Indoor pilots who fly by video goggles need a small quadcopter that survives brushing walls, door frames and people. Open propellers stop or cut at the first touch. This product is a ducted quadcopter of the 130 mm class, sold ready to fly through specialist model dealers. Its buyers already own a radio, goggles and battery packs, so it must accept those.

It is flown in halls and dry gardens, lands on hard floors and is bumped on every flight. Pilots must reach its settings by USB without dismantling it, and dealers must be able to repair it with hand tools. It is a middle-priced product: cost matters, but not ahead of flying well.

The maker is a small model-aircraft workshop. Its volume does not pay for moulds, and it stocks no carbon-fibre sheet.

| Need | Target or limit |
|---|---|
| Yearly volume | 250 |
| Class, motor to motor across the diagonal | 130 mm |
| Length and width over everything | at most 210 mm |
| Mass ready to fly | at most 350 g |
| Full thrust | at least 2.5 times the weight |
| Mixed flying on one pack | at least 2.5 minutes |
| Bump on an outer rim, propellers turning | 30 N; no blade touches, nothing breaks |
| Thumb pressing down on the camera | 20 N |
| Pilot's battery | three cells, 11.1 V, 850 mAh; 58 x 30 x 22 mm; XT60 and four-way JST XH plugs |
| Pilot's radio | 2.4 GHz |
| Pilot's goggles | 5.8 GHz analogue, 25 mW |

## Design

**What the brief asks of the structure**

At the 350 g limit the craft weighs 3.43 N. Two and a half times that is 8.6 N, or 2.15 N from each rotor. I size the arms for 3.2 N each, which leaves a margin. The 30 N bump is about 10 g on a 305 g craft. It acts at the rim, well above the arm, so it tries to tip the duct as well as push it.

The class fixes the rotors: 130 mm across the diagonal puts them on a 92 mm square. Four ducts, the electronics and the propellers must share that square.

**Fitting propellers into a 92 mm square**

| Choice | Option | Result |
|---|---|---|
| Propeller | 3.5 inch, 88.9 mm | 3.1 mm between neighbouring tips; two 1.2 mm walls leave 0.35 mm of air per side. Out |
| | 2.5 inch, 63.5 mm | 69 % of the 3 inch disc area, so about 1.2 times the ideal power for the same thrust. Out |
| | **3 inch, 76.2 mm** | Room for walls, air gap and a flared lip |
| Structure | One printed body | One broken duct scraps the whole; plastic arms of equal section bend about three times as far as laminate |
| | Moulded ducts | Two mirrored moulds for 1,000 ducts a year. Out |
| | **Flat plate with four printed ducts** | Flat, stiff arms; no dedicated tooling |
| Speed controllers | Another layer in the central stack | A 1.6 mm board and 3 mm spacers lift the receiver's top from 21.8 to 26.4 mm, above the 26 mm lips |
| | **One under each arm** | Short motor leads and a low stack |

The throat is 79 mm across and the lip 92.6 mm. The flare starts 14 mm above the arm, so the lowest edge of a blade tip has about 1.9 mm of air. Neighbouring lips are cut flat where they meet, 46 mm from each axis.

**Ducts that take the bump**

Each duct has a 1.2 mm wall, thickened towards the lip over the exposed 270 degrees. Lugs 16 mm long under the lips are glued to the neighbours, so a bump on one duct is shared by the ring.

Three vanes, 2.6 mm thick and 9.6 mm high over most of their length, carry the motor seat. One points outward and the arm enters between the other two. They lean 31 degrees, tops towards the rotation, which makes the ducts for the two spins mirror images.

The motor clamps the duct to the arm. Its screws pass through a solid 2.4 mm floor and engage 2.6 mm in the motor, 1 mm short of the coils. At 0.1 N m a screw pulls about 250 N; four on roughly 130 mm² of floor give 8 MPa. A 2.5 mm dowel in the arm and an 18.1 mm pilot round the 17.7 mm motor place the duct.

**The plate and the stack**

The arms are 18 mm wide and 3 mm thick. The weakest section runs through a stack screw hole, 43.5 mm from the rotor: 3.2 × 43.5 / (14.8 × 3² / 6) = 6 MPa. With a modulus of 7 GPa the motor rises about 0.3 mm. Carbon would be stiffer, but the workshop does not stock it and phenolic laminate is enough here.

Boards 36 mm square on the usual 30.5 mm hole pattern fit between the ducts with 0.3 mm to spare at the corners. The lowest spacers are 2 mm high, so the 1 mm battery strap passes beneath the power board.

Without legs the craft would land on that strap, and a hard floor can dent the pack and start a fire. Four nylon standoffs, 30 mm long, therefore stand under the arm tips and hold the strap 4 mm off the floor. A 10 g landing on two legs at the mass limit puts 17 N on each: 17 × 53.5 / (14.8 × 3² / 6) = 41 MPa in the arm, under half of what such laminate stands, but the hole's edge sees nearly twice that, so a landing test has to prove the arm. The arm bends about 3 mm, which leaves 1 mm under the strap; the give of the plate's middle and of the strap must still be worked out. The legs' screws are sunk in the plate beneath the ducts and set in epoxy, so a broken leg unscrews from below.

**Camera inside the bumper line**

A printed bar joins the front ducts and carries the camera, tilted 10 degrees up because the craft flies nose down. The hood ends about 0.8 mm behind the lips, so a flat wall meets the ducts first. A door frame's edge can still strike the hood between them; the load on the bar's glue then has to be worked out. For the thumb load, 10 N per side on a lever of at most 23.4 mm gives 234 / (10.2 × 3.4² / 6) = 12 MPa in the bar. The glue to the ducts carries this load; the ledges beneath their walls only stop the bar rising.

**Rotor drive**

The bought 1306 motors turn 4,000 rpm per volt and give 2.4 mN m per amp. No reducer is needed.

| Each rotor | Needed | Available |
|---|---|---|
| Hover at 350 g | 26 × 3.43 / 10.4 = 9 mN m | 15 mN m rated |
| Full throttle | 26 mN m | 27 mN m peak |
| Current | 11.4 A | 12 A speed controller |

Full throttle should give 2.6 N at 28,600 rpm, an estimate still to be tested. So are its torque and current, which have only about a twentieth in hand. Two 2 x 5 x 2.5 mm ball bearings carry the shaft, and a clip under the lower one holds it against thrust. Propeller threads are handed in pairs.

**Materials and processes**

| Pieces | Material | Process and what it asks |
|---|---|---|
| Frame plate, top plate | Phenolic laminate, 3 and 2 mm | Routed and drilled, with sunk holes for the leg screws; flat outlines with rounded corners |
| Ducts, camera shelf | PETG | Printed solid; ducts seat down, outer flare and lugs at 45 degrees |
| Power board, flight controller, speed controllers | FR4 | Etched, placed and reflowed |
| Antenna lobes | Copper wire | Bent flat and dipped, ends bare |
| Pads | Foam and rubber | Cut from self-adhesive sheet |

Bought parts include the motors, propellers, nuts, receiver, camera, video transmitter, antenna cable, plugs, main fuse, legs, fasteners and ties.

**Leads and radio**

The battery feeds the power board through 14 AWG leads. They are tied to a nylon post under the plate, which takes the pull when the pack is unplugged. Past the post, where that pull cannot reach it, a 40 A fuse on the power board guards the motor rail. Full throttle is 46 / 40 = 1.15 times its rating, for seconds only. A short draws about 12.6 V / 33 milliohm = 380 A, over nine times its rating, and blows it. Each speed controller gets a 20 AWG pair and a signal pair. The supply and radio sockets have five and three ways, so their plugs cannot be swapped.

The video transmitter hangs under the tail and its antenna rises from the notch between the rear ducts. The receiver sits on the top plate, with its aerial tied at the front lips. The USB socket faces down beside the battery.

**Building and opening it**

The ducts cover the legs' screws and their lips overhang the stack's corner screws, so the legs and the stack are completed first. Speed controllers, ducts and motors follow, then shelf, camera, transmitter and antenna. Motor direction and loss of signal are tested before the propellers go on. The battery is plugged in last.

To change a board in the stack, remove the propellers, sixteen motor screws and the antenna and lip ties, unscrew the antenna, which leans over a duct, unplug the camera and lift the ring of ducts. The motors stay on their leads and pass between the vanes.

**Check against the brief**

| Target | Verdict |
|---|---|
| 250 a year | To be tested: it needs no moulds, but the printing hours are not yet known |
| 130 mm class | Met: 92 × √2 = 130.1 mm |
| 210 mm over everything | Met: about 185 mm, antenna included |
| 350 g | To be tested: design mass 305 g, but solid prints and wiring may bring it to about 335 g |
| Thrust 2.5 times weight | To be tested: 10.4 / 3.43 = 3.0 at the mass limit |
| 2.5 minutes | To be tested: 80 % of the pack allows a mean of 16 A |
| 30 N bump | To be tested: first blade contact is estimated above 50 N; stress in the vanes and glue is not yet worked out |
| 20 N on the camera | To be tested: the bar is at 12 MPa, the glue is unproven |
| Battery and its plugs | Met: the 150 mm strap needs 2 × (30 + 28) = 116 mm round pack and plate, the XT60 mates with the craft's lead, and the balance plug stays free for the charger |
| 2.4 GHz control, 5.8 GHz video | To be tested for range. The transmitter gives the 25 mW; the receiver's protocol is open until dealers say which radios it must match |
| USB without dismantling | Met, from below |
| Repair with hand tools | To be tested: motors and plates unscrew, but a broken duct must be cut free of its glue |
| Middle price | Not costed |

These weak spots remain:
- A harder crash can still rub a blade or break a duct. Bare blades cut, so the flight controller stops all four rotors at a blow above 14 g. At the mass limit that is 14 × 3.43 = 48 N, above the 30 N bump and just below the first blade contact; tests must confirm the trip.
- Full throttle draws 46 A through a plug rated at 30 A, 60 A in bursts, so it is for a few seconds only. The plug heats with the square of the current, so the flight controller must reckon the draw from the throttle and hold its root-mean-square over ten seconds to 30 A, a limit that is not in the model yet. After mixed flying at 16 A that allows 10 × (30² − 16²) / (46² − 16²) = 3.5 s of full throttle. Whether ten seconds suits the plug has to be tested.
- A blown fuse drops the craft, so tests must show that repeated bursts of 46 A do not tire it. It does not guard the 50 mm of lead between plug and board, where a short can still set the pack alight; a tough sleeve there, or a fuse at the plug, must be added before release. The pack has no cut-out; a buzzer warns when it is low.
- The vanes cross the propeller's swirl, and their cost in thrust needs measuring.
- PETG creeps under the warm motors, so screw tightness and seat temperature need checking after full packs.
- A landing harder than 10 g, or a stone between the legs, can still dent the pack and start a fire. As the arms bend only 3 mm, two legs reach 10 g after a fall of about 10 × 3 / 2 = 15 mm, so the craft must be flown down to the floor, not dropped. Yet the 14 g stop itself drops it, so this hazard stays open: the pack needs a stiff guard beneath it, or the craft longer, softer legs.

design.py (build123d, millimetres) builds the pieces and their assembly, and ends with product, the parts list, where each made piece names the folder of its shop programs. Its other words: bodies: what moves as one, the first standing still; joins: how the copies of a body hold; joints: a tree, each at 0 in the pose drawn; cables: drawn only; order: each copy with the way it comes from, and how far; show: about six seconds of the product at work; in_place: wound, tied or threaded where it sits; yearly: how many are made in a year; spec: the ratings, loads, sizes and flows of such a product; drives: what moves each axis; tools: tool points with their payload; balances: it walks, flies, swims or balances. Part 1 of 2:

FILE: design.py
"""A 130 mm FPV quadcopter in four printed ducts. +x is forward, +y is left."""

from functools import cache
from math import acos, atan2, cos, degrees, hypot, radians, sin, sqrt, tan

from build123d import *


UP = (Align.CENTER, Align.CENTER, Align.MIN)
DOWN = (Align.CENTER, Align.CENTER, Align.MAX)

# Rotors. Heights count from the deck, the top of the frame plate.
SPACING = 92
ARM = SPACING / sqrt(2)
ARMS = {"front right": -45, "front left": 45, "rear left": 135, "rear right": 225}
HANDS = {"front right": 1, "front left": -1, "rear left": 1, "rear right": -1}  # 1 turns anticlockwise from above
BLADE_AT = {"front right": 89, "front left": 85, "rear left": 19, "rear right": 111}

# Duct
DUCT_H = 26
THROAT_R = 39.5
DUCT_WALL = 1.2
DUCT_R = THROAT_R + DUCT_WALL
LIP_R = 46.3
LIP_EDGE = 0.6
FLARE_H = 12  # leaves 1.9 between the blades' tips and the wall
FLARE_R = 9  # the outside leaves the wall on this radius
OVERHANG = 45  # prints without supports
HOOP_Z, HOOP_R, HOOP_ARC = 8.5, 45, 270  # on the exposed side the wall thickens towards the lip, which keeps it off the blades in a bump
LUG_L, LUG_Z = 16, 18  # under the lips, neighbours are glued together on these faces
STAY_X, STAY_Y, STAY_HOLE = -51.5, 2.2, 2.4  # the antenna's tie goes down through both rear lips; the front ducts are the same prints, holes and all
VANES = 3
VANE_T, VANE_ROOT_T = 2.6, 4.2
VANE_FOOT = -2.6  # where the vane's middle meets the bed, across its radius
VANE_LEAN, VANE_H = 31, 9.6
VANE_ROOT_LEAN = 44
VANE_FULL = 21  # radius from which the vane has its whole height
VANE_BLEND = 5
DIMPLE_R, DIMPLE_D = 37.4, 2
RIBS = ((0, 3.6, 1.5), (60, 2.4, 1), (-60, 2.4, 1))  # angle, width, height of its point above the wall
RIB_H = 16
FOOT_TAPER, FOOT_H = 0.3, 3  # the wall thins towards its trailing edge
SEAT_D, SEAT_BORE, SEAT_H, SEAT_FLOOR = 24, 19.2, 5.4, 2.4  # the M2 screws engage 2.6 and end 1 short of the coils
SEAT_SLOT, SEAT_NOTCH = 2.4, 6
PILOT_D, PILOT_NOTCH, PILOT_H = 18.1, 4.8, 4  # low in the seat these centre the motor and set its leads
DOWEL_D, DOWEL_L, DOWEL_X, DOWEL_PROUD = 2.5, 4, -7.5, 1.4  # one places each duct on its arm
DOWEL_PRESS, DOWEL_PLAY = 0.02, 0.2
SHAFT_ROOM = 6  # the shaft's end turns in it

# Camera shelf and camera
BAR_X0, BAR_X1, BAR_T = 73.4, 83.6, 2.6
LEDGE_T = 0.8  # the bar reaches under the ducts' walls
CRADLE_X0, CRADLE_X1, CRADLE_W, CRADLE_H = 75, 91.5, 11.2, 4.6
CRADLE_FLOOR, CRADLE_FLAT, CRADLE_BEVEL, CRADLE_LAND, CRADLE_NOSE = 3.6, 6, 1.6, 1, 3.6
SADDLE_W, SADDLE_H, SADDLE_PLAY = 9.2, 2, 0.1  # it bears holder and barrel, and fits between board and hood
CAMERA_X, CAMERA_Z, CAMERA_TILT = 76.5, 13.8, 10  # it looks up, as the craft flies nose down
CAMERA_BOARD, CAMERA_BOARD_T = 12, 1.2
HOLDER, HOLDER_L = 11, 6.4
BARREL_D, BARREL_L = 10.6, 11.2
HOOD_D, HOOD_L = 15, 2.8
GLASS_D, GLASS_SEAT = 7, 1.4

# Motor 1306: four M2 on a 12 mm circle, M5 stud
MOTOR_D, MOTOR_H = 17.7, 14.6
MOTOR_PCD, MOTOR_SCREW_D, MOTOR_SCREW_L = 12, 2, 8
BASE_T = 3
TUBE_D, TUBE_H = 6.2, 11.4
SHAFT_D, SHAFT_TOP = 2, 19
BEARING_D, BEARING_W = 5, 2.5
BEARINGS_Z = (1.1, TUBE_H - BEARING_W)
SHIM_D, SHIM_T = 2.8, 0.3
CLIP_D, CLIP_GROOVE, CLIP_T = 4, 1.5, 0.4
STATOR_D, STATOR_H, STATOR_Z, TEETH = 13, 6, 4.6, 9
TOOTH_W, COIL_BUILD = 1.2, 0.65
MAGNETS, MAGNET_T, MAGNET_ARC, AIR_GAP = 12, 1.3, 24, 0.15
RING_Z, RING_H = 3.4, 8.2
RING_BORE = STATOR_D + 2 * (AIR_GAP + MAGNET_T)
STUD_D, STUD_PITCH, STUD_L = 5, 0.8, 12
LEAD_W, LEAD_T, LEAD_Z, LEAD_OUT = 4.4, 1.8, 1.6, 12.5

# Stock propeller, 3 inch, three square-tipped blades at 18 degrees at three quarters of the radius; hub bore for an M5 stud
PROP_D, BLADES = 76.2, 3
HUB_D, HUB_H, HUB_BORE, HUB_EDGE = 13.3, 6.4, 5.1, 0.5
HUB_DRAFT = 1
POCKET_W, POCKET_H, POCKET_ARC = 1.5, 4.6, 85  # cored from below
BLADE_CAMBER, TIP_CORNER, TRAILING_EDGE = 0.05, 1.5, 0.3
BLADE = [  # radius, leading edge, its height, trailing edge, its height, thickness
    (4.5, 3.2, 5.2, -3.0, 1.1, 2.2),
    (11, 5.0, 5.5, -4.7, 0.9, 1.7),
    (18, 5.9, 5.7, -6.0, 1.0, 1.4),
    (27, 6.6, 5.7, -6.7, 1.4, 1.1),
    (39, 6.5, 5.7, -6.1, 2.1, 0.8),
]
NUT_FLANGE, NUT_FLANGE_T, NUT_AF, NUT_HEX_H, NUT_COLLAR, NUT_H = 10.4, 0.9, 8, 3.8, 7.7, 5.7
NYLON_D, NYLON_T, NUT_LIP = 6.9, 1.5, 0.2

# Frame plate
PLATE_T = 3
ARM_W, TIP_W, TIP_OUT, TIP_BEVEL = 18, 8, 14.5, 5
WAIST = 40
TAIL_W, TAIL_STEP, TAIL_TIP_W, TAIL_END = 14, 50, 11, 67
PLATE_FILLET, PLATE_CORNER = 2.5, 2
WINDOW = 12
STRAP_SLOT_L, STRAP_SLOT_W = 16.5, 3.5
WIRE_SLOT_X, WIRE_SLOT_L, WIRE_SLOT_W = -29, 14, 6
M2_CLEAR, M3_CLEAR = 2.2, 3.2
LEG_L, LEG_AF, LEG_X = 30, 5.5, 10  # under the arms' tips, outboard of the motors' axes; they keep the battery strap off the floor
LEG_SINK_D, LEG_SINK = 5, 1.6  # the leg screws' heads lie below the deck, as the ducts stand over them

# Stack: M3 on the 30.5 mm flight-controller square
STACK = 30.5
BOARD, BOARD_CORNER = 36, 3.5
POST_D, POST_AF = 5, 4.5
LOW_SPACER, HIGH_SPACER, STANDOFF = 2, 3, 7
POWER_T, CONTROL_T = 1.6, 1.2
POWER_Z = LOW_SPACER
CONTROL_Z = POWER_Z + POWER_T + HIGH_SPACER
TOP_Z, TOP_T = CONTROL_Z + CONTROL_T + STANDOFF, 2  # in a standoff both screws engage 3 or more and end 0.8 apart
TOP_W, TOP_NOTCH_L, TOP_NOTCH = 31, 9, 2.5
STACK_SCREW_L, TOP_SCREW_L, TOP_HEAD_D, TOP_HEAD_H = 14, 5, 4.5, 1.5
ORANGE_X, ORANGE_Y = 10, 7.4
ORANGE_L, ORANGE_NUT_T = 4, 1.8  # short screws in thin nuts, as the front one stands over the buzzer
TAB_END, TAB_ROOT, TAB_TIP = 28.6, 10.4, 8.4  # the power board's side tabs, and their half widths
FEED_HOLES = ((7.7, 22.8), (6.6, 26.2))  # a speed controller's supply, inner and outer hole
FEED_DRILL = 1.4
REAR_TAB_END, REAR_TAB_W = 25, 20  # the thin leads' holes lie clear of the board above
POWER_PADS_X, POWER_PAD_PITCH, POWER_PAD_DRILL = -22.6, 2.6, 0.8
POWER_PADS = ("camera supply", "camera ground", "transmitter supply", "transmitter ground", "battery sense", "ground", "five volts")
SH_PITCH, SH_H, SH_L, SH_DEEP, SH_WALL, SH_GRIP = 1, 2.9, 4.25, 3, 0.5, 2  # JST SH plugs and side-entry sockets
SH_MOUTH = BOARD / 2 - 0.6
SUPPLY_SOCKET_Y, RADIO_SOCKET_Y = 5.2, -4.2  # five ways and three, so that their plugs cannot be swapped

# Micro-USB B socket under a tab of the flight controller: its plug goes in from below, beside the battery
USB_Y, USB_L, USB_W, USB_H, USB_WALL, USB_DEEP = -26.4, 7.5, 2.45, 4.9, 0.3, 3.5
USB_TAB_END, USB_TAB_ROOT, USB_TAB_TIP = 32, 9, 4.2
FORK_W, FORK_Y = 5.2, -21.4  # the power board's right tab parts round it

# The battery lead is tied to a post under the frame, which takes the pull on its plug
THICK_D = 3.4  # 14 AWG
LEAD_POST_Y, LEAD_POST_D, LEAD_POST_L, LEAD_POST_SCREW_L = 25.8, 7, 4, 6
INLET_X, INLET_DRILL = 3.4, 2.8  # its two holes in the power board's left tab
INLET_Y = LEAD_POST_Y + sqrt(((LEAD_POST_D + THICK_D) / 2) ** 2 - INLET_X ** 2)
INLET_TAB_END, INLET_TAB_TIP = 32.6, 6.6
FUSE_L, FUSE_W, FUSE_Y = 10.1, 3.1, 21  # the main fuse, on the same tab and clear of the flight controller

# XT60 plug pair and JST XH balance plug, beside the battery
XT60_L, XT60_W, XT60_PITCH, XT60_PIN = 15.6, 8.1, 7.2, 3.5
XT60_SHELL, XT60_DEEP, XT60_GRIP, XT60_WALL, XT60_BEVEL = 16, 8, 8, 0.8, 2.5
XT60_X, XT60_Z = -40, -19
XH_PITCH, XH_WAYS, XH_L, XH_W, XH_T = 2.5, 4, 7.5, 12.3, 4.1
XH_X, XH_Z = -21, -19
CONTACT_GRIP = 0.04

# Speed controllers under the arms
ESC_L, ESC_W, ESC_T, ESC_R = 27, 17, 1, 44
ESC_PAD_X, ESC_FEED_Y, ESC_PHASE_PITCH, ESC_SIGNAL_Y = 11.7, 5.2, 5, 1
ESC_PARTS = 1.9
TAPE_T = 1
WRAP_R, WRAP_W, WRAP_T = 41, 19, 0.2

# Battery, three cells
BATTERY_L, BATTERY_W, BATTERY_H, BATTERY_X, BATTERY_EDGE = 58, 30, 22, 5, 2.5
GRIP_L, GRIP_W, GRIP_T = 38, 22, 3
STRAP_W, STRAP_T = 13, 1
BATTERY_Z = -PLATE_T - GRIP_T - BATTERY_H
DECK = PLATE_T + LEG_L

# Receiver; pins at 2.54 mm
RX_X0, RX_X1, RX_Y, RX_W, RX_T = -12, 15, -6.3, 18, 1
RX_MODULE_W, RX_MODULE_H = 15, 1.8
RX_PAD_D, RX_PAD_T, RX_PAD_AT = 16, 1.5, (1, -3)
RX_Z = TOP_Z + TOP_T + RX_PAD_T
PIN_PITCH, PIN, PIN_L, PINS = 2.54, 0.64, 5.5, 6
PIN_X, PIN_Y, PIN_Z = -10.5, -5.9, RX_T + 1.3
SERVO_PLUG_L = 12.5
WHIP_CROSS_X, WHIP_CROSS_ANGLE = 34, 37  # where it crosses the lips, under their tie
WHIP_WAY = (0.26, 0.68, 0.68)
WHIP_D, WHIP_L, WHIP_SLEEVE_D, WHIP_SLEEVE_L = 0.7, 40, 1.3, 12  # bare for about a quarter wave at 2.4 GHz

# Video transmitter and cloverleaf antenna; SMA thread 1/4-36
VTX_X, VTX_L, VTX_W, VTX_H = -49, 24, 20, 5
VTX_Z = -PLATE_T - TAPE_T - VTX_H
VTX_BOARD_T, VTX_SHIELD_W, VTX_PAD_L = 1.2, 18.4, 22
VTX_PLUG_L, VTX_PLUG_W, VTX_PLUG_H, VTX_PLUG_Y = 2.5, 7, 3, -6.5
ANTENNA_FOOT, ANTENNA_FORWARD, ANTENNA_LEFT = (-78, 0, 21), 9, 36
SMA_D, SMA_PITCH, SMA_THREAD, SMA_NUT, SMA_BELOW, SMA_ABOVE = 6.35, 0.706, 4, 8, 4, 2
COAX_D, PIGTAIL_D = 3.8, 3
LOBES, LOBE_AT, LOBE_SPIN, LOBE_ROLL = 3, 32.5, 241, 36
LOBE_WIRE, LOBE_START, LOBE_GAP = 0.8, 0.7, 5
LOBE_LEG, LOBE_SPLAY, LOBE_CORNER, LOBE_TURN = 12, 36, 2, 62
POT_FROM, POT_TO, POT_D = 19.5, 38, 8.4

# Cable ties
TIE_W, TIE_T, TIE_HEAD, TIE_HEAD_H = 1.8, 0.8, 3.6, 2.8
CAMERA_TIE_X = BAR_X1 + TIE_W / 2 + 0.1
LIP_TIE_L, LIP_TIE_HEAD_X = 25, 39
RX_TIE_X, RX_TIE_Y = -5.3, 4.4  # its hole in the top plate
VTX_TIE_X, PIGTAIL_TIE_X, LEAD_TIE_Z = -57.4, -63.6, -4.6
STAY_AT, STAY_BEND, STAY_Z = 8, 1.4, DUCT_H + 0.7  # along the antenna's stem, and over the holes' rims
GLUE_L, GLUE_W, GLUE_H, GLUE_X = 14, 4, 1.2, -43.8
THIN_D = 0.8  # 28 AWG leads


def polar(r, angle):
    return r * cos(radians(angle)), r * sin(radians(angle))


def turn_about_z(points):
    """Adds the solid of revolution of an (r, z) outline."""
    with BuildSketch(Plane.XZ) as outline:
        Polygon(*points, align=None)
    return revolve(outline.sketch, Axis.Z)


# ---------------------------------------------------------------- printed pieces

def vane_section(x, lean, height, thickness, below):
    """A leaning round-edged blade, from under the bed to its height."""
    top = height - thickness / 2
    ends = [(VANE_FOOT + z * tan(radians(lean)), z) for z in (-below, top)]
    with BuildSketch(Plane.YZ.offset(x)) as section:
        with Locations(tuple((a + b) / 2 for a, b in zip(*ends))):
            SlotCenterToCenter((top + below) / cos(radians(lean)), thickness, rotation=90 - lean)
    return section.sketch


def under_lug(r):
    """Height of a glue lug's slanting underside."""
    return LUG_Z - (SPACING / 2 - r) / tan(radians(OVERHANG))


@cache
def make_duct_a():
    """Duct for an anticlockwise rotor; the arm comes in from -x."""
    below = 3
    flare_z = DUCT_H - FLARE_H
    lip = Vector(LIP_R - LIP_EDGE, DUCT_H - LIP_EDGE)
    under_lip = lip + Vector(polar(LIP_EDGE, -OVERHANG))
    knee_r = DUCT_R + FLARE_R * (1 - cos(radians(OVERHANG)))
    knee_z = under_lip.Y - (under_lip.X - knee_r) / tan(radians(OVERHANG))
    wall_z = knee_z - FLARE_R * sin(radians(OVERHANG))
    foot = -below - 2 * VANE_BLEND
    with BuildPart() as duct:
        with BuildSketch(Plane.XZ):
            with BuildLine():
                Polyline((THROAT_R, flare_z), (THROAT_R, foot), (DUCT_R - FOOT_TAPER, foot), (DUCT_R - FOOT_TAPER, 0), (DUCT_R, FOOT_H), (DUCT_R, wall_z))
                RadiusArc((DUCT_R, wall_z), (knee_r, knee_z), FLARE_R)
                Line((knee_r, knee_z), under_lip)
                RadiusArc(under_lip, (lip.X, DUCT_H), -LIP_EDGE)
                EllipticalCenterArc((lip.X, flare_z), lip.X - THROAT_R, FLARE_H, start_angle=90, arc_size=90)
            make_face()
        revolve(axis=Axis.Z)
        # Vanes, twisted flatter, lower and thicker towards the seat, blended into the throat
        with BuildPart(mode=Mode.PRIVATE) as vane:
            full = vane_section(VANE_FULL, VANE_LEAN, VANE_H, VANE_T, below)
            loft([vane_section((SEAT_D + PILOT_D) / 4, VANE_ROOT_LEAN, SEAT_H - 0.2, VANE_ROOT_T, below), full], ruled=True)
            extrude(full, amount=THROAT_R + DUCT_WALL / 3 - VANE_FULL)
        with PolarLocations(0, VANES):
            add(vane.part)
        on_throat = [e for e in duct.edges() if all(abs(hypot(p.X, p.Y) - THROAT_R) < 0.01 and foot + 1 < p.Z < flare_z - 1 for p in (e @ 0, e @ 0.5, e @ 1))]
        fillet(on_throat, VANE_BLEND)
        split(bisect_by=Plane.XY)
        # A dimple where each vane's back runs into the wall
        with PolarLocations(0, VANES), Locations((DIMPLE_R, VANE_FOOT + (VANE_H - VANE_T / 2) * tan(radians(VANE_LEAN)), VANE_H)):
            Sphere(DIMPLE_D / 2, mode=Mode.SUBTRACT)
            Cylinder(DIMPLE_D / 2, VANE_BLEND, align=UP, mode=Mode.SUBTRACT)
        # Shoulder round the exposed side, and the two glue lugs at its ends
        in_wall, in_lip = (DUCT_R - 0.2, wall_z + 4), (lip.X, lip.Y - 0.2)
        with BuildSketch(Plane.XZ.rotated((0, 0, -HOOP_ARC / 2))):
            with BuildLine():
                shoulder = RadiusArc((DUCT_R - 0.1, HOOP_Z), under_lip + (-0.05, 0.1), HOOP_R)
                Polyline(shoulder @ 1, in_lip, in_wall, shoulder @ 0)
            make_face()
        revolve(axis=Axis.Z, revolution_arc=HOOP_ARC)
        lug_arc, lug_r = 2 * degrees(atan2(LUG_L, SPACING)), SPACING / 2 + 1
        for side in (1, -1):
            with BuildSketch(Plane.XZ.rotated((0, 0, (side * HOOP_ARC - lug_arc) / 2))):
                Polygon((in_wall[0], under_lug(in_wall[0])), (lug_r, under_lug(lug_r)), (lug_r, in_lip[1]), in_lip, in_wall, align=None)
            revolve(axis=Axis.Z, revolution_arc=lug_arc)
        with Locations(Rot(0, 0, -ARMS["rear left"]) * Pos(STAY_X + SPACING / 2, STAY_Y - SPACING / 2, HOOP_Z)):
            Cylinder(STAY_HOLE / 2, DUCT_H, align=UP, mode=Mode.SUBTRACT)
        # Bumper ribs: one behind the outer vane, a slighter one to each side
        with BuildSketch() as ribs:
            root = DUCT_R - FOOT_TAPER - 0.2
            for angle, width, out in RIBS:
                Polygon((root, -width / 2), (DUCT_R + out, 0), (root, width / 2), align=None, rotation=angle)
            fillet(ribs.vertices().filter_by(lambda v: hypot(v.X, v.Y) > DUCT_R), 0.7)
        extrude(amount=RIB_H)
        # Motor seat with its lead notch and cross of screw slots
        with BuildSketch(Plane.XZ) as seat:
            Polygon((0, 0), (SEAT_D / 2, 0), (SEAT_D / 2, SEAT_H), (0, SEAT_H), align=None)
            fillet(seat.vertices().group_by(Axis.X)[-1].sort_by(Axis.Y)[-1], 1.4)
            chamfer(seat.vertices().group_by(Axis.Y)[0].sort_by(Axis.X)[-1], 0.5)
        revolve(axis=Axis.Z)
        with BuildSketch(Plane.XZ):
            Polygon((0, SEAT_FLOOR), (PILOT_D / 2, SEAT_FLOOR), (PILOT_D / 2, PILOT_H), (SEAT_BORE / 2, SEAT_H - 0.4), (SEAT_BORE / 2 + 0.8, SEAT_H + 0.4), (0, SEAT_H + 0.4), align=None)
        revolve(axis=Axis.Z, mode=Mode.SUBTRACT)
        with BuildSketch(Plane.YZ):
            side = [(PILOT_NOTCH / 2, SEAT_FLOOR), (PILOT_NOTCH / 2, PILOT_H), (SEAT_NOTCH / 2, SEAT_H + 0.1)]
            Polygon(*side, *[(-y, z) for y, z in side[::-1]], align=None)
        extrude(amount=-SEAT_D, mode=Mode.SUBTRACT)
        with BuildSketch():
            Circle(SHAFT_ROOM / 2)
            for angle in (45, -45):
                SlotCenterToCenter(MOTOR_PCD + 0.4, SEAT_SLOT, rotation=angle)
        extrude(amount=SEAT_FLOOR, mode=Mode.SUBTRACT)
        with Locations(Pos(DOWEL_X, 0) * Rot(180, 0, 0)):
            CounterSinkHole((DOWEL_D + DOWEL_PLAY) / 2, DOWEL_D / 2 + 0.4, DOWEL_PROUD + 0.2, counter_sink_angle=80)
        # Flats on which the neighbours' lugs meet
        with PolarLocations(SPACING / 2 + 1, 2, HOOP_ARC / 2, 180):
            Box(2, 2 * LUG_L, DUCT_H + 1, align=UP, mode=Mode.SUBTRACT)
    return duct.part


def make_duct_b():
    with BuildPart() as duct:
        add(mirror(make_duct_a(), Plane.XZ, mode=Mode.PRIVATE))
    return duct.part


CAMERA = Pos(CAMERA_X, 0, CAMERA_Z) * Rot(0, -CAMERA_TILT, 0) * Plane.YZ.location


def make_camera_shelf():
    """A bar between the front ducts with a cradle for the camera, about the craft's middle."""
    half = CRADLE_W / 2
    with BuildPart() as shelf:
        with BuildSketch(Plane.YZ.offset(CRADLE_X0)):
            side = [(half - CRADLE_BEVEL, -LEDGE_T), (half, CRADLE_BEVEL), (half, CRADLE_H), (half - CRADLE_LAND, CRADLE_H), (CRADLE_FLAT / 2, CRADLE_FLOOR)]
            Polygon(*side, *[(-y, z) for y, z in side[::-1]], align=None)
        extrude(amount=CRADLE_X1 - CRADLE_X0)
        with BuildSketch(Plane.XZ):  # its nose is cut back underneath
            Polygon((CRADLE_X1 - CRADLE_NOSE, -LEDGE_T), (CRADLE_X1, -LEDGE_T), (CRADLE_X1, CRADLE_NOSE - LEDGE_T), align=None)
        extrude(amount=CRADLE_W, both=True, mode=Mode.SUBTRACT)
        wall = DUCT_R - FOOT_TAPER * (1 - BAR_T / FOOT_H) + 0.03  # with a glue line
        for r, height in ((wall, BAR_T), (THROAT_R, -LEDGE_T)):
            with BuildSketch():
                with Locations(((BAR_X0 + BAR_X1) / 2, 0)):
                    Rectangle(BAR_X1 - BAR_X0, 58)
                with Locations((SPACING / 2, SPACING / 2), (SPACING / 2, -SPACING / 2)):
                    Circle(r, mode=Mode.SUBTRACT)
            extrude(amount=height)
        # The saddle: its flat sets the camera's tilt and roll, its hollow takes the tie's pull
        with BuildPart(mode=Mode.PRIVATE) as saddle:
            with BuildSketch(Plane.XY.offset(CAMERA_BOARD_T + SADDLE_PLAY)):
                with Locations((0, CRADLE_FLOOR - CAMERA_Z - 3)):
                    Rectangle(SADDLE_W, CAMERA_Z - CRADLE_FLOOR + 3 - HOLDER / 2 + SADDLE_H, align=(Align.CENTER, Align.MIN))
            extrude(amount=BARREL_L - CAMERA_BOARD_T - 2 * SADDLE_PLAY)
            Box(HOLDER, HOLDER, HOLDER_L + SADDLE_PLAY, align=UP, mode=Mode.SUBTRACT)
            Cylinder(BARREL_D / 2, BARREL_L, align=UP, mode=Mode.SUBTRACT)
        add(split(CAMERA * saddle.part, Plane.XY.offset(BAR_T), mode=Mode.PRIVATE))
    return shelf.part


# ---------------------------------------------------------------- propellers

def blade_point(row, u, side):
    """A point (y, z) on a blade's upper or lower skin, u from 0 at the nose to 1 at the trailing edge."""
    _, lead, lead_z, trail, trail_z, thickness = row
    chord = Vector(trail - lead, trail_z - lead_z)
    half = 1.3 * (thickness - TRAILING_EDGE / 3) * sqrt(u) * (1 - u) + u * TRAILING_EDGE / 2  # a round nose, thickest at a third
    return Vector(lead, lead_z) + chord * u + Vector(chord.Y, -chord.X).normalized() * (4 * BLADE_CAMBER * chord.length * u * (1 - u) + side * half)


def blade_section(row):
    stations = (0.02, 0.08, 0.2, 0.4, 0.7, 1)
    with BuildSketch(Plane.YZ.offset(row[0])) as section:
        with BuildLine():
            skin = Spline(*[blade_point(row, u, 1) for u in stations[::-1]], blade_point(row, 0, 1), *[blade_point(row, u, -1) for u in stations])
            Line(skin @ 1, skin @ 0)
        make_face()
    return section.sketch


@cache
def make_propeller_ccw():
    with BuildPart() as blade:
        loft([blade_section(row) for row in BLADE])
        with BuildSketch() as plan:  # the blunt tip with its round corners
            Polygon((0, -BLADE[-1][1] - 2), (PROP_D, BLADE[-1][3] + 2.1), (PROP_D, BLADE[-1][1] - 2.5), (0, BLADE[-1][1] + 2), align=None)
            Circle(PROP_D / 2, mode=Mode.INTERSECT)
            fillet(plan.vertices().filter_by(lambda v: v.X > PROP_D / 4 and abs(v.Y) > 1), TIP_CORNER)
        extrude(amount=2 * HUB_H, mode=Mode.INTERSECT)
    with BuildPart() as propeller:
        lean = HUB_H * tan(radians(HUB_DRAFT))
        Cone(HUB_D / 2, HUB_D / 2 - lean, HUB_H, align=UP)
        fillet(propeller.edges().filter_by(GeomType.CIRCLE), HUB_EDGE)
        with PolarLocations(0, BLADES):
            add(blade.part)
        Cone(HUB_BORE / 2 + lean, HUB_BORE / 2, HUB_H, align=UP, mode=Mode.SUBTRACT)
        with BuildSketch():
            with BuildLine(mode=Mode.PRIVATE):
                middle = CenterArc((0, 0), (HUB_D + HUB_BORE) / 4, 180 / BLADES - POCKET_ARC / 2, POCKET_ARC)
            with PolarLocations(0, BLADES):
                SlotArc(middle, POCKET_W)
        extrude(amount=POCKET_H, taper=HUB_DRAFT, mode=Mode.SUBTRACT)
    return propeller.part


def make_propeller_cw():
    with BuildPart() as propeller:
        add(mirror(make_propeller_ccw(), Plane.XZ, mode=Mode.PRIVATE))
    return propeller.part


def make_prop_nut():
    with BuildPart() as nut:
        turn_about_z([(0, 0), (NUT_AF * 0.58, 0), (NUT_AF * 0.58, NUT_HEX_H - 0.4), (NUT_AF / 2 - 0.1, NUT_HEX_H), (0, NUT_HEX_H)])
        with BuildSketch():
            RegularPolygon(NUT_AF / 2, 6, major_radius=False)
        extrude(amount=NUT_HEX_H, mode=Mode.INTERSECT)
        turn_about_z([(0, 0), (NUT_FLANGE / 2, 0), (NUT_FLANGE / 2, NUT_FLANGE_T), (NUT_AF / 2 - 0.2, NUT_FLANGE_T + 0.6), (0, NUT_FLANGE_T + 0.6)])
        Cylinder(NUT_COLLAR / 2, NUT_H, align=UP)
        fillet(nut.edges().group_by(Axis.Z)[-1], 0.45)
        Cylinder(STUD_D / 2, NUT_H, align=UP, mode=Mode.SUBTRACT)
        with Locations((0, 0, NUT_H - NYLON_T)):  # the collar's lip is rolled over the insert
            Cylinder(NYLON_D / 2, NYLON_T - NUT_LIP, align=UP, mode=Mode.SUBTRACT)
            Cylinder(NYLON_D / 2 - NUT_LIP, NYLON_T, align=UP, mode=Mode.SUBTRACT)
    return nut.part


def make_ring(outer, bore, height):
    with BuildPart() as ring:
        Cylinder(outer / 2, height, align=UP)
        Cylinder(bore / 2, height, align=UP, mode=Mode.SUBTRACT)
    return ring.part


def make_nut_insert():
    return make_ring(NYLON_D, STUD_D, NYLON_T - NUT_LIP)


# ---------------------------------------------------------------- motor, its mounting face on z = 0, leads to -x

def make_motor_base():
    with BuildPart() as base:
        Cylinder(MOTOR_D / 2, BASE_T, align=UP)
        chamfer(base.edges().group_by(Axis.Z)[0], 0.4)
        Cylinder(TUBE_D / 2, TUBE_H, align=UP)
        with PolarLocations(MOTOR_PCD / 2, 4, 45):
            Cylinder(MOTOR_SCREW_D / 2, BASE_T, align=UP, mode=Mode.SUBTRACT)
        with BuildSketch():  # cooling windows
            with PolarLocations(MOTOR_PCD / 2, 3, -90, 270):
                SlotOverall(4.6, 2.4, rotation=90)
        extrude(amount=BASE_T, mode=Mode.SUBTRACT)
        with Locations((-TUBE_D / 2 - 1, 0, LEAD_Z - LEAD_T / 2)):  # channel for the leads
            Box(MOTOR_D, LEAD_W, BASE_T, align=(Align.MAX, Align.CENTER, Align.MIN), mode=Mode.SUBTRACT)
        Cylinder(BEARING_D / 2 - 0.4, TUBE_H, align=UP, mode=Mode.SUBTRACT)
        with Locations((0, 0, BEARINGS_Z[0] + BEARING_W)):
            Cylinder(BEARING_D / 2, TUBE_H, align=DOWN, mode=Mode.SUBTRACT)
        with Locations((0, 0, BEARINGS_Z[1])):
            Cylinder(BEARING_D / 2, TUBE_H, align=UP, mode=Mode.SUBTRACT)
    return base.part


@cache
def make_stator_core():
    with BuildPart() as core:
        with BuildSketch(Plane.XY.offset(STATOR_Z)):
            Circle(STATOR_D / 2)
            Circle(STATOR_D / 2 - 0.5, mode=Mode.SUBTRACT)
            with PolarLocations(STATOR_D / 2, TEETH, 180 / TEETH):
                Rectangle(2, 0.9, mode=Mode.SUBTRACT)  # slot openings
            with PolarLocations(STATOR_D / 4, TEETH):
                Rectangle(STATOR_D / 2 - 0.4, TOOTH_W)
            Circle(TUBE_D / 2 + 0.6)
            Circle(TUBE_D / 2, mode=Mode.SUBTRACT)
        extrude(amount=STATOR_H)
    return core.part


def make_winding():
    """Nine coils, and the ring of wire that links them."""
    start, end = TUBE_D / 2 + 0.7, STATOR_D / 2 - 0.7
    with BuildPart() as coil:
        with BuildSketch(Plane.YZ.offset(start)):
            with Locations((0, STATOR_Z + STATOR_H / 2)):
                RectangleRounded(TOOTH_W + 2 * COIL_BUILD, STATOR_H + 3 * COIL_BUILD, 0.9)
                Rectangle(TOOTH_W, STATOR_H, mode=Mode.SUBTRACT)
        extrude(amount=end - start)
    with BuildPart() as winding:
        with PolarLocations(0, TEETH):
            add(coil.part)
        turn_about_z([(start + 0.4, BASE_T), (start + 1, BASE_T), (start + 1, STATOR_Z - 0.4), (start + 0.4, STATOR_Z - 0.4)])
    return winding.part


def make_lead_sleeve():
    with BuildPart() as sleeve:
        with BuildSketch(Plane.YZ.offset(-LEAD_OUT)):
            with Locations((0, LEAD_Z)):
                RectangleRounded(LEAD_W, LEAD_T, 0.6)
        extrude(amount=LEAD_OUT - TUBE_D / 2 - 1)
    return sleeve.part


def make_bearing_outer():
    """Ball bearing 2 x 5 x 2.5: outer ring and shields."""
    with BuildPart() as ring:
        r, shield = BEARING_D / 2, SHIM_D / 2 + 0.05
        turn_about_z([(r, 0), (r, BEARING_W), (r - 0.4, BEARING_W), (r - 0.4, BEARING_W - 0.2), (shield, BEARING_W - 0.2), (shield, 0.2), (r - 0.4, 0.2), (r - 0.4, 0)])
    return ring.part


def make_bearing_inner():
    return make_ring(SHIM_D + 0.04, SHAFT_D, BEARING_W)


def make_motor_shaft():
    groove = BEARINGS_Z[0] - SHIM_T - CLIP_T
    with BuildPart() as shaft:
        r, g = SHAFT_D / 2, CLIP_GROOVE / 2
        turn_about_z([(0, -0.3), (r, -0.3), (r, groove), (g, groove), (g, groove + CLIP_T), (r, groove + CLIP_T), (r, SHAFT_TOP), (0, SHAFT_TOP)])
    return shaft.part


def make_shaft_shim():
    return make_ring(SHIM_D, SHAFT_D, SHIM_T)


def make_shaft_clip():
    with BuildPart() as clip:
        with BuildSketch():
            Circle(CLIP_D / 2)
            Circle(CLIP_GROOVE / 2, mode=Mode.SUBTRACT)
            Polygon((0, 0), polar(CLIP_D, -50), polar(CLIP_D, 50), align=None, mode=Mode.SUBTRACT)
        extrude(amount=CLIP_T)
    return clip.part


def make_flux_ring():
    return make_ring(MOTOR_D, RING_BORE, RING_H)


def make_magnet():
    with BuildPart() as magnet:
        with BuildSketch(Plane.XZ):
            with Locations(((RING_BORE - MAGNET_T) / 2, STATOR_Z + STATOR_H / 2)):
                Rectangle(MAGNET_T, STATOR_H)
        revolve(axis=Axis.Z, revolution_arc=MAGNET_ARC)
    return magnet.part


def make_bell_cap():
    r, ring_top, seat, roof = MOTOR_D / 2, RING_Z + RING_H, 5, MOTOR_H - 1
    with BuildPart() as cap:
        turn_about_z([
            (SHAFT_D / 2, TUBE_H), (SHIM_D / 2, TUBE_H), (SHIM_D / 2, TUBE_H + 0.5), (2.6, TUBE_H + 0.9), (2.6, roof - 1), (RING_BORE / 2 - 0.7, roof - 1.3),
            (RING_BORE / 2 - 0.7, ring_top - 0.8), (RING_BORE / 2, ring_top - 0.8), (RING_BORE / 2, ring_top), (r, ring_top), (r, roof - 0.8), (r - 0.8, roof),
            (seat + 0.6, roof + 0.3), (seat, MOTOR_H), (STUD_D / 2, MOTOR_H), (STUD_D / 2, MOTOR_H + STUD_L - 0.4), (STUD_D / 2 - 0.4, MOTOR_H + STUD_L),
            (0, MOTOR_H + STUD_L), (0, SHAFT_TOP), (SHAFT_D / 2, SHAFT_TOP)])
        with BuildSketch(Plane.XY.offset(ring_top + 0.5)):  # cooling windows in the shoulder
            with PolarLocations(r - 0.6, 6):
                RectangleRounded(4, 4, 1)
        extrude(amount=MOTOR_H - ring_top, mode=Mode.SUBTRACT)
    return cap.part


# ---------------------------------------------------------------- plates and pads

def stack_holes():
    return GridLocations(STACK, STACK, 2, 2)


def round_corners(outline, inside, outside):
    """Fillets the inside and the outside corners of a sketch's outer outline."""
    face = outline.face()
    hollow, proud = [], []
    for v in face.outer_wire().vertices():
        around = sum(face.is_inside(Vector(v) + Vector(polar(0.2, a))) for a in range(5, 360, 10))
        if around != 18:
            (hollow if around > 18 else proud).append(v)
    fillet(hollow, inside)
    fillet([v for v in outline.vertices() if any((Vector(v) - Vector(p)).length < 1e-4 for p in proud)], outside)


@cache
def make_frame_plate():
    """Its top is z = 0."""
    tip = ARM + TIP_OUT
    with BuildPart() as plate:
        with BuildSketch() as outline:
            with PolarLocations(0, 4, 45):
                Polygon((0, -ARM_W / 2), (tip - TIP_BEVEL, -ARM_W / 2), (tip, -TIP_W / 2), (tip, TIP_W / 2), (tip - TIP_BEVEL, ARM_W / 2), (0, ARM_W / 2), align=None)
            Rectangle(BOARD, WAIST)
            side = [(0, TAIL_W / 2), (-TAIL_STEP, TAIL_W / 2), (TAIL_TIP_W - TAIL_W - TAIL_STEP, TAIL_TIP_W / 2), (-TAIL_END, TAIL_TIP_W / 2)]
            Polygon(*side, *[(x, -y) for x, y in side[::-1]], align=None)
            SlotCenterPoint((0, WAIST / 2), (0, LEAD_POST_Y), LEAD_POST_D - 0.2)  # the lead bears on its post, not on this edge
            round_corners(outline, PLATE_FILLET, PLATE_CORNER)
            RectangleRounded(WINDOW, WINDOW, PLATE_CORNER, mode=Mode.SUBTRACT)
            with GridLocations(0, BATTERY_W, 1, 2):
                SlotOverall(STRAP_SLOT_L, STRAP_SLOT_W, mode=Mode.SUBTRACT)
            with Locations((WIRE_SLOT_X, 0)):
                SlotOverall(WIRE_SLOT_L, WIRE_SLOT_W, mode=Mode.SUBTRACT)
        extrude(amount=-PLATE_T)
        with stack_holes():
            Hole(M3_CLEAR / 2)
        with Locations((0, LEAD_POST_Y)):
            Hole(M3_CLEAR / 2)
        with PolarLocations(ARM + DOWEL_X, 4, 45):
            Hole((DOWEL_D - DOWEL_PRESS) / 2)
        with PolarLocations(ARM + LEG_X, 4, 45):
            Hole(M3_CLEAR / 2)
            Cylinder(LEG_SINK_D / 2, LEG_SINK, align=DOWN, mode=Mode.SUBTRACT)
        with PolarLocations(ARM, 4, 45):
            Hole(SHAFT_ROOM / 2)
            with PolarLocations(MOTOR_PCD / 2, 4, 45):
                Hole(M2_CLEAR / 2)
    return plate.part


def make_top_plate():
    ear, edge = STACK / 2 + POST_D / 2, TOP_W / 2
    quarter = [(ear, ear), (ear - POST_D, ear), (ear - POST_D - (ear - edge), edge), (TOP_NOTCH_L / 2, edge), (TOP_NOTCH_L / 2 - TOP_NOTCH / 2, edge - TOP_NOTCH)]
    half = quarter + [(-x, y) for x, y in quarter[::-1]]
    with BuildPart() as plate:
        with BuildSketch() as outline:
            Polygon(*half, *[(-x, -y) for x, y in half], align=None)
            fillet(outline.vertices().filter_by(lambda v: abs(v.X) > ear - 0.1), POST_D / 2)
            round_corners(outline, PLATE_CORNER, 1)
        extrude(amount=TOP_T)
        with stack_holes():
            Hole(M3_CLEAR / 2)
        with Locations((ORANGE_X, ORANGE_Y), (-ORANGE_X, ORANGE_Y), (RX_TIE_X, RX_TIE_Y)):
            Hole(M3_CLEAR / 2)
    return plate.part


def make_pad(length, width, thickness):
    with BuildPart() as pad:
        with BuildSketch():
            RectangleRounded(length, width, 1)
        extrude(amount=thickness)
    return pad.part


def make_grip_pad():
    return make_pad(GRIP_L, GRIP_W, GRIP_T)


def make_esc_pad():
    return make_pad(ESC_L, ESC_W, TAPE_T)


def make_transmitter_pad():
    return make_pad(VTX_PAD_L, TAIL_TIP_W, TAPE_T)


def make_receiver_pad():
    with BuildPart() as pad:
        Cylinder(RX_PAD_D / 2, RX_PAD_T, align=UP)
    return pad.part


# ---------------------------------------------------------------- bare boards

def feed_holes():
    return [(sx * x, sy * y) for sx in (1, -1) for sy in (1, -1) for x, y in FEED_HOLES]


def power_hole(name):
    return POWER_PADS_X, (POWER_PADS.index(name) - len(POWER_PADS) // 2) * POWER_PAD_PITCH


def make_power_board():
    side = [(TAB_ROOT, BOARD / 2), (TAB_ROOT, FEED_HOLES[0][1] + 1), (TAB_TIP, TAB_END)]
    left, right = side[:2] + [(INLET_TAB_TIP, INLET_TAB_END)], [(x, -y) for x, y in side[::-1]]
    with BuildPart() as board:
        with BuildSketch() as outline:
            RectangleRounded(BOARD, BOARD, BOARD_CORNER)
            for half in (left, right):
                Polygon(*half, *[(-x, y) for x, y in half[::-1]], align=None)
            Rectangle(REAR_TAB_END, REAR_TAB_W, align=(Align.MAX, Align.CENTER))
            with Locations((0, FORK_Y)):
                Rectangle(FORK_W, TAB_END, align=(Align.CENTER, Align.MAX), mode=Mode.SUBTRACT)
            round_corners(outline, 1, 1.5)
        extrude(amount=POWER_T)
        with stack_holes():
            Hole(M3_CLEAR / 2)
        with Locations(feed_holes()):
            Hole(FEED_DRILL / 2)
        with Locations((INLET_X, INLET_Y), (-INLET_X, INLET_Y)):
            Hole(INLET_DRILL / 2)
        with Locations([power_hole(name) for name in POWER_PADS]):
            Hole(POWER_PAD_DRILL / 2)
    return board.part


def make_flight_controller():
    with BuildPart() as board:
        with BuildSketch() as outline:
            RectangleRounded(BOARD, BOARD, BOARD_CORNER)
            Polygon((-USB_TAB_ROOT, -BOARD / 2), (-USB_TAB_TIP, -USB_TAB_END), (USB_TAB_TIP, -USB_TAB_END), (USB_TAB_ROOT, -BOARD / 2), align=None)
            round_corners(outline, 2, 2)
        extrude(amount=CONTROL_T)
        with stack_holes():
            Hole(M3_CLEAR / 2)
    return board.part


def make_speed_controller():
    return make_pad(ESC_L, ESC_W, ESC_T)


def make_main_fuse():
    with BuildPart() as fuse:
        Box(FUSE_L, FUSE_W, FUSE_W, align=UP)
    return fuse.part


def make_sh_socket(ways):
    """JST SH; its mouth is x = 0 and opens to +x, its middle is z = 0."""
    inward = (Align.MAX, Align.CENTER, Align.CENTER)
    with BuildPart() as socket:
        Box(SH_L, (ways + 2) * SH_PITCH, SH_H, align=inward)
        Box(SH_DEEP, (ways + 1) * SH_PITCH, SH_H - 2 * SH_WALL, align=inward, mode=Mode.SUBTRACT)
    return socket.part


def make_sh_plug(ways):
    with BuildPart() as plug:
        Box(SH_GRIP, (ways + 2) * SH_PITCH, SH_H - 0.2, align=(Align.MIN, Align.CENTER, Align.CENTER))
        with BuildSketch(Plane.YZ):
            Rectangle((ways + 1) * SH_PITCH + CONTACT_GRIP, SH_H - 2 * SH_WALL)
        extrude(amount=0.1 - SH_DEEP)
        chamfer(plug.edges().group_by(Axis.X)[0], 0.3)
    return plug.part


def make_three_way_socket():
    return make_sh_socket(3)


def make_four_way_socket():
    return make_sh_socket(4)


def make_five_way_socket():
    return make_sh_socket(5)


def make_three_way_plug():
    return make_sh_plug(3)


def make_four_way_plug():
    return make_sh_plug(4)


def make_five_way_plug():
    return make_sh_plug(5)


def make_usb_socket():
    """Micro-B, upright; its foot is z = 0."""
    with BuildPart() as socket:
        with BuildSketch() as shell:
            Rectangle(USB_L, USB_W)
            chamfer(shell.vertices().group_by(Axis.Y)[-1], 0.9)
        extrude(amount=USB_H)
        with BuildSketch(Plane.XY.offset(USB_H)):
            add(shell.sketch)
            offset(amount=-USB_WALL)
            with Locations((0, -0.3)):
                Rectangle(5, 0.6, mode=Mode.SUBTRACT)  # the tongue
        extrude(amount=-USB_DEEP, mode=Mode.SUBTRACT)
    return socket.part


# ---------------------------------------------------------------- screws and spacers

def make_socket_screw(d, length, head_d, head_h, key, crown):
    with BuildPart() as screw:
        Cylinder(head_d / 2, head_h, align=UP)
        fillet(screw.edges().group_by(Axis.Z)[-1], crown)
        Cylinder(d / 2, length, align=DOWN)
        chamfer(screw.edges().group_by(Axis.Z)[0], d / 8)
        with BuildSketch(Plane.XY.offset(head_h)):
            RegularPolygon(key / 2, 6, major_radius=False)
        extrude(amount=-0.6 * head_h, mode=Mode.SUBTRACT)
    return screw.part


def make_motor_screw():
    return make_socket_screw(MOTOR_SCREW_D, MOTOR_SCREW_L, 3.8, 2, 1.5, 0.2)


def make_stack_screw():
    return make_socket_screw(3, STACK_SCREW_L, 5.7, 1.65, 2, 1.4)


def make_top_screw():
    return make_socket_screw(3, TOP_SCREW_L, TOP_HEAD_D, TOP_HEAD_H, 2, 0.4)


def make_hexagon(across, height):
    with BuildPart() as hexagon:
        Cylinder(0.59 * across, height, align=UP)
        chamfer(hexagon.edges().filter_by(GeomType.CIRCLE), 0.07 * across)
        with BuildSketch():
            RegularPolygon(across / 2, 6, major_radius=False)
        extrude(amount=height, mode=Mode.INTERSECT)
    return hexagon.part


def make_nylon_screw(length):
    with BuildPart() as screw:
        add(make_hexagon(5.5, 2))
        Cylinder(1.5, length, align=DOWN)
    return screw.part


def make_orange_screw():
    return make_nylon_screw(ORANGE_L)


def make_post_screw():
    return make_nylon_screw(LEAD_POST_SCREW_L)


def make_m3_hexagon(across, height):
    with BuildPart() as nut:
        add(make_hexagon(across, height))
        Hole(1.5)
    return nut.part


def make_m3_nut():
    return make_m3_hexagon(5.5, ORANGE_NUT_T)


def make_low_spacer():
    return make_m3_hexagon(POST_AF, LOW_SPACER)


def make_high_spacer():
    return make_ring(POST_D, M3_CLEAR, HIGH_SPACER)


def make_standoff():
    return make_m3_hexagon(POST_AF, STANDOFF)


def make_lead_post():
    return make_ring(LEAD_POST_D, 3, LEAD_POST_L)


def make_leg():
    return make_m3_hexagon(LEG_AF, LEG_L)


def make_dowel():
    with BuildPart() as dowel:
        Cylinder(DOWEL_D / 2, DOWEL_L, align=UP)
        chamfer(dowel.edges().filter_by(GeomType.CIRCLE), 0.2)
    return dowel.part


# ---------------------------------------------------------------- battery and its plugs

def make_battery():
    with BuildPart() as battery:
        Box(BATTERY_L, BATTERY_W, BATTERY_H, align=UP)
        fillet(battery.edges(), BATTERY_EDGE)
    return battery.part


def make_battery_strap():
    """Hook-and-loop strap round the battery and over the plate's middle; its lowest face is z = 0."""
    inside = -BATTERY_Z
    with BuildPart() as strap:
        with BuildSketch(Plane.YZ) as band:
            with Locations((0, STRAP_T + inside / 2)):
                Rectangle(BATTERY_W, inside)
            fillet(band.vertices().group_by(Axis.Y)[0], BATTERY_EDGE)
            fillet(band.vertices().group_by(Axis.Y)[-1], 0.5)
            hollow = band.sketch_local
            offset(amount=STRAP_T)
            add(hollow, mode=Mode.SUBTRACT)
        extrude(amount=STRAP_W / 2, both=True)
    return strap.part


def xt60_outline(inset):
    """The XT60's keyed outline: the minus end is bevelled."""
    with BuildSketch() as outline:
        Rectangle(XT60_L - 2 * inset, XT60_W - 2 * inset)
        chamfer(outline.vertices().group_by(Axis.X)[0], XT60_BEVEL - 0.6 * inset)
    return outline.sketch


def make_lead_plug():
    """XT60-M, on the craft's lead; its mouth is z = 0."""
    with BuildPart() as plug:
        extrude(xt60_outline(0), amount=XT60_SHELL)
        extrude(xt60_outline(XT60_WALL), amount=XT60_DEEP, mode=Mode.SUBTRACT)
        with Locations((0, 0, 1)), GridLocations(XT60_PITCH, 0, 2, 1):
            Cylinder(XT60_PIN / 2, XT60_DEEP, align=UP)
    return plug.part


def make_battery_plug():
    """XT60-F; its shoulder is z = 0."""
    with BuildPart() as plug:
        extrude(xt60_outline(XT60_WALL + 0.1), amount=XT60_DEEP - 0.2)
        chamfer(plug.edges().group_by(Axis.Z)[-1], 0.4)
        extrude(xt60_outline(0), amount=-XT60_GRIP)
        with GridLocations(XT60_PITCH, 0, 2, 1):
            Cylinder((XT60_PIN - CONTACT_GRIP) / 2, XT60_DEEP, align=UP, mode=Mode.SUBTRACT)
    return plug.part


def make_balance_plug():
    """JST XHP-4, through which the charger watches each cell; its leads enter at x = 0."""
    with BuildPart() as plug:
        Box(XH_L, XH_T, XH_W, align=(Align.MIN, Align.CENTER, Align.CENTER))
        with BuildSketch(Plane.YZ.offset(XH_L)):
            with GridLocations(0, XH_PITCH, 1, XH_WAYS):
                Rectangle(1, 1)
        extrude(amount=-XH_L / 2, mode=Mode.SUBTRACT)
    return plug.part


def make_esc_wrap():
    """Clear tape round an arm and its speed controller."""
    deep = PLATE_T + TAPE_T + ESC_T + ESC_PARTS
    with BuildPart() as wrap:
        with BuildSketch(Plane.YZ) as film:
            side = [(ESC_W / 2, -deep), (ARM_W / 2, -PLATE_T), (ARM_W / 2, 0)]
            Polygon(*side, *[(-y, z) for y, z in side[::-1]], align=None)
            hollow = film.sketch_local
            offset(amount=WRAP_T)
            add(hollow, mode=Mode.SUBTRACT)
        extrude(amount=WRAP_W / 2, both=True)
    return wrap.part


# ---------------------------------------------------------------- receiver

def make_receiver():
    """Board with its radio module; its underside is z = 0."""
    with BuildPart() as receiver:
        with BuildSketch():
            with Locations(((RX_X0 + RX_X1) / 2, RX_Y)):
                RectangleRounded(RX_X1 - RX_X0, RX_W, 1)
        extrude(amount=RX_T)
        with Locations((1, RX_Y, RX_T)):
            Box(14, RX_MODULE_W, RX_MODULE_H, align=UP)  # radio module
        chamfer(receiver.edges().group_by(Axis.Z)[-1], 0.3)
        with Locations((-7.4, RX_Y, RX_T)):
            Box(1.4, RX_W - 5, 1.2, align=UP)  # row of capacitors
        with Locations((11.6, RX_Y + 5, RX_T), (11.6, RX_Y - 4.5, RX_T)):
            Box(3.2, 2.5, 1, align=UP)  # crystal, bind button
        with Locations((12.5, RX_Y + 0.5, RX_T)):
            Cylinder(1, 1.2, align=UP)  # aerial socket
        with Locations((RX_X0 - 0.2, PIN_Y, RX_T)):
            Box(PIN_PITCH - 0.4, PINS * PIN_PITCH, PIN_PITCH, align=UP)  # the header's bar
        with Locations((RX_X0, PIN_Y, PIN_Z)), GridLocations(0, PIN_PITCH, 1, PINS):
            Box(2 * PIN_PITCH, PIN, PIN, mode=Mode.SUBTRACT)
    return receiver.part


def make_receiver_pin():
    with BuildPart() as pin:
        with BuildSketch(Plane.XZ):
            end, h = RX_X0 - PIN_PITCH / 2 - PIN_L, PIN / 2
            Polygon((PIN_X + h, RX_T), (PIN_X + h, PIN_Z + h), (end, PIN_Z + h), (end, PIN_Z - h), (PIN_X - h, PIN_Z - h), (PIN_X - h, RX_T), align=None)
        extrude(amount=PIN / 2, both=True)
    return pin.part


def make_servo_plug():
    """Three-way housing at 2.54 mm; its mouth is x = 0."""
    with BuildPart() as plug:
        Box(SERVO_PLUG_L, 3 * PIN_PITCH, PIN_PITCH, align=(Align.MAX, Align.CENTER, Align.CENTER))
        with GridLocations(0, PIN_PITCH, 1, 3):
            Box(PIN_L + 0.5, PIN - CONTACT_GRIP, PIN - CONTACT_GRIP, align=(Align.MAX, Align.CENTER, Align.CENTER), mode=Mode.SUBTRACT)
        with Locations((-4.5, 0, PIN_PITCH / 2)), GridLocations(0, PIN_PITCH, 1, 3):
            Box(4, 1.3, 0.8, mode=Mode.SUBTRACT)  # the contacts' latches
    return plug.part


# ---------------------------------------------------------------- camera and video link

CAMERA_SOCKET = Plane((0, 0, -SH_L), x_dir=(0, 0, -1), z_dir=(0, 1, 0)).location

def make_camera():
    """Looks along +z from the back of its board."""
    front = BARREL_L + HOOD_L
    with BuildPart() as camera:
        with BuildSketch():
            RectangleRounded(HOLDER, HOLDER, 1.5)
        extrude(amount=HOLDER_L)
        fillet(camera.edges().group_by(Axis.Z)[-1], 0.8)
        with BuildSketch():
            RectangleRounded(CAMERA_BOARD, CAMERA_BOARD, 0.5)
        extrude(amount=CAMERA_BOARD_T)
        r = HOOD_D / 2
        turn_about_z([(0, 0), (BARREL_D / 2, 0), (BARREL_D / 2, BARREL_L), (r - 0.3, BARREL_L), (r, BARREL_L + 0.3), (r, BARREL_L + 1), (r - 0.4, BARREL_L + 1.2), (r, BARREL_L + 1.4),
                      (r, front - 0.4), (r - 0.4, front), (r - 1.3, front), (GLASS_D / 2, front - 0.8), (GLASS_D / 2, front - GLASS_SEAT), (0, front - GLASS_SEAT)])
        with Locations((0, 3.8), (0, -3.8)):
            Box(4, 3, 0.8, align=DOWN)  # chips on the back
        add(CAMERA_SOCKET * make_sh_socket(3))
    return camera.part


def make_camera_glass():
    with BuildPart() as glass:
        with BuildSketch(Plane.XZ):
            with BuildLine():
                Polyline((0, GLASS_SEAT), (0, 0), (GLASS_D / 2, 0), (GLASS_D / 2, 0.6))
                TangentArc((0, GLASS_SEAT), (GLASS_D / 2, 0.6), tangent=(1, 0))
            make_face()
        revolve(axis=Axis.Z)
    return glass.part


def make_video_transmitter():
    with BuildPart() as transmitter:
        with BuildSketch(Plane.XY.offset(VTX_H - VTX_BOARD_T)):
            RectangleRounded(VTX_L, VTX_W, 1)
        extrude(amount=VTX_BOARD_T)
        with BuildSketch():
            RectangleRounded(VTX_L, VTX_SHIELD_W, 1.5)
        extrude(amount=VTX_H - VTX_BOARD_T)
        chamfer(transmitter.edges().group_by(Axis.Z)[0], 0.4)
    return transmitter.part


def make_transmitter_plug():
    with BuildPart() as plug:
        Box(VTX_PLUG_L, VTX_PLUG_W, VTX_PLUG_H, align=(Align.MIN, Align.CENTER, Align.CENTER))
        fillet(plug.edges().filter_by(Axis.X), 0.4)
    return plug.part


ANTENNA = Pos(ANTENNA_FOOT) * Rot(-ANTENNA_LEFT, ANTENNA_FORWARD, 0)
ANTENNA_WAY = Plane(ANTENNA).z_dir


def on_antenna(s):
    return ANTENNA.position + ANTENNA_WAY * s


def make_pigtail():
    """Semi-rigid lead from the transmitter along the tail and up to an SMA jack, about the craft's middle."""
    jack, z = -SMA_BELOW - 3, -PLATE_T - PIGTAIL_D / 2
    with BuildPart() as pigtail:
        with BuildLine() as run:
            Line((VTX_X - VTX_L / 2, 0, z), (-TAIL_END, 0, z))
            Spline((-TAIL_END, 0, z), on_antenna(jack), tangents=((-1, 0, 0), ANTENNA_WAY), tangent_scalars=(1.4, 1.4))
        with BuildSketch(Plane((VTX_X - VTX_L / 2, 0, z), z_dir=(-1, 0, 0))):
            Circle(PIGTAIL_D / 2)
        sweep(path=run.line)
        with Locations(ANTENNA * Pos(0, 0, jack)):
            add(make_hexagon(SMA_NUT, 2))
            Cylinder(SMA_D / 2, 3 + SMA_THREAD, align=UP)
    return pigtail.part


def make_antenna_stem():
    """Sleeved semi-rigid coaxial cable with an SMA plug."""
    with BuildPart() as stem:
        with Locations((0, 0, -SMA_BELOW)):
            Cylinder(SMA_NUT / 2 + 0.4, SMA_BELOW + SMA_ABOVE, align=UP)
        fillet(stem.edges().group_by(Axis.Z)[-1], 1.6)
        Cylinder(COAX_D / 2, LOBE_AT + 2.5, align=UP)
        with Locations((0, 0, -SMA_BELOW)):
            Cylinder(SMA_D / 2, SMA_THREAD, align=UP, mode=Mode.SUBTRACT)
    return stem.part


def lobe_bow():
    """Radius and angle of the bow between a lobe's two corners."""
    heading = LOBE_SPLAY - LOBE_TURN
    y = LOBE_GAP / 2 + LOBE_LEG * sin(radians(LOBE_SPLAY)) + LOBE_CORNER * (cos(radians(heading)) - cos(radians(LOBE_SPLAY)))
    return y / cos(radians(heading)), 2 * (90 + heading)


@cache
def make_antenna_lobe():
    radius, bow = lobe_bow()
    with BuildPart() as lobe:
        with BuildLine() as wire:
            run = PolarLine((LOBE_START, -LOBE_GAP / 2), LOBE_LEG, -LOBE_SPLAY)
            for r, angle in ((LOBE_CORNER, LOBE_TURN), (radius, bow), (LOBE_CORNER, LOBE_TURN)):
                run = JernArc(run @ 1, run % 1, r, angle)
            Line(run @ 1, (LOBE_START, LOBE_GAP / 2))
        with BuildSketch(Plane((LOBE_START, -LOBE_GAP / 2, 0), z_dir=(*polar(1, -LOBE_SPLAY), 0))):
            Circle(LOBE_WIRE / 2)
        sweep(path=wire.line)
    return lobe.part


LOBE_PLACES = [Pos(0, 0, LOBE_AT) * Rot(0, 0, LOBE_SPIN + k * 360 / LOBES) * Rot(LOBE_ROLL, 0, 0) for k in range(LOBES)]


def make_antenna_potting():
    """A drop of resin over the solder joints."""
    r = COAX_D / 2
    with BuildPart() as potting:
        with BuildSketch(Plane.XZ):
            with BuildLine():
                Polyline((r + 0.4, POT_FROM + 2), (r + 0.9, POT_FROM + 1), (r + 0.7, POT_FROM), (0, POT_FROM), (0, POT_TO))
                Spline((0, POT_TO), (POT_D / 2 - 0.5, LOBE_AT + 1.5), (POT_D / 2, LOBE_AT - 3), (POT_D / 2 - 0.6, POT_FROM + 4.5), (r + 0.4, POT_FROM + 2), tangents=((1, 0), (-1, -1)))
            make_face()
        revolve(axis=Axis.Z)
        Cylinder(r, LOBE_AT + 2.5, align=UP, mode=Mode.SUBTRACT)
        with Locations(LOBE_PLACES):
            add(make_antenna_lobe(), mode=Mode.SUBTRACT)
    return potting.part


# ---------------------------------------------------------------- cable ties, each drawn round what it holds

def tie_head(at, angle):
    """The head of a tie that lies in the plane z = 0, standing on the bundle at this point."""
    out = Vector(polar(1, angle))
    with BuildPart() as head:
        Box(TIE_HEAD, TIE_HEAD, TIE_HEAD_H, align=UP)
        fillet(head.edges().filter_by(Axis.Z), 0.6)
        with Locations((0, 0, TIE_HEAD_H)):
            Box(TIE_W + 0.3, TIE_W + 0.3, 1, align=DOWN, mode=Mode.SUBTRACT)  # the tail is cut inside it
    return Plane(Vector(at) + out * 0.2, x_dir=(0, 0, 1), z_dir=out).location * head.part


def taut(corners):
    """The outline drawn taut round corners (x, y, radius), which run anticlockwise."""
    pairs = list(zip(corners, corners[1:] + corners[:1]))
    normals = [degrees(atan2(b[1] - a[1], b[0] - a[0]) - acos((a[2] - b[2]) / hypot(b[0] - a[0], b[1] - a[1]))) for a, b in pairs]
    with BuildSketch() as outline:
        with BuildLine():
            for (a, b), before, normal in zip(pairs, normals[-1:] + normals, normals):
                if a[2]:
                    CenterArc(a[:2], a[2], before, (normal - before) % 360)
                Line(*[Vector(x, y) + Vector(polar(r, normal)) for x, y, r in (a, b)])
        make_face()
    return outline.sketch


def both_sides(corners):
    """A symmetric bundle's corners, from those of its +x side."""
    return corners + [(-x, y, r) for x, y, r in corners[::-1] if x]
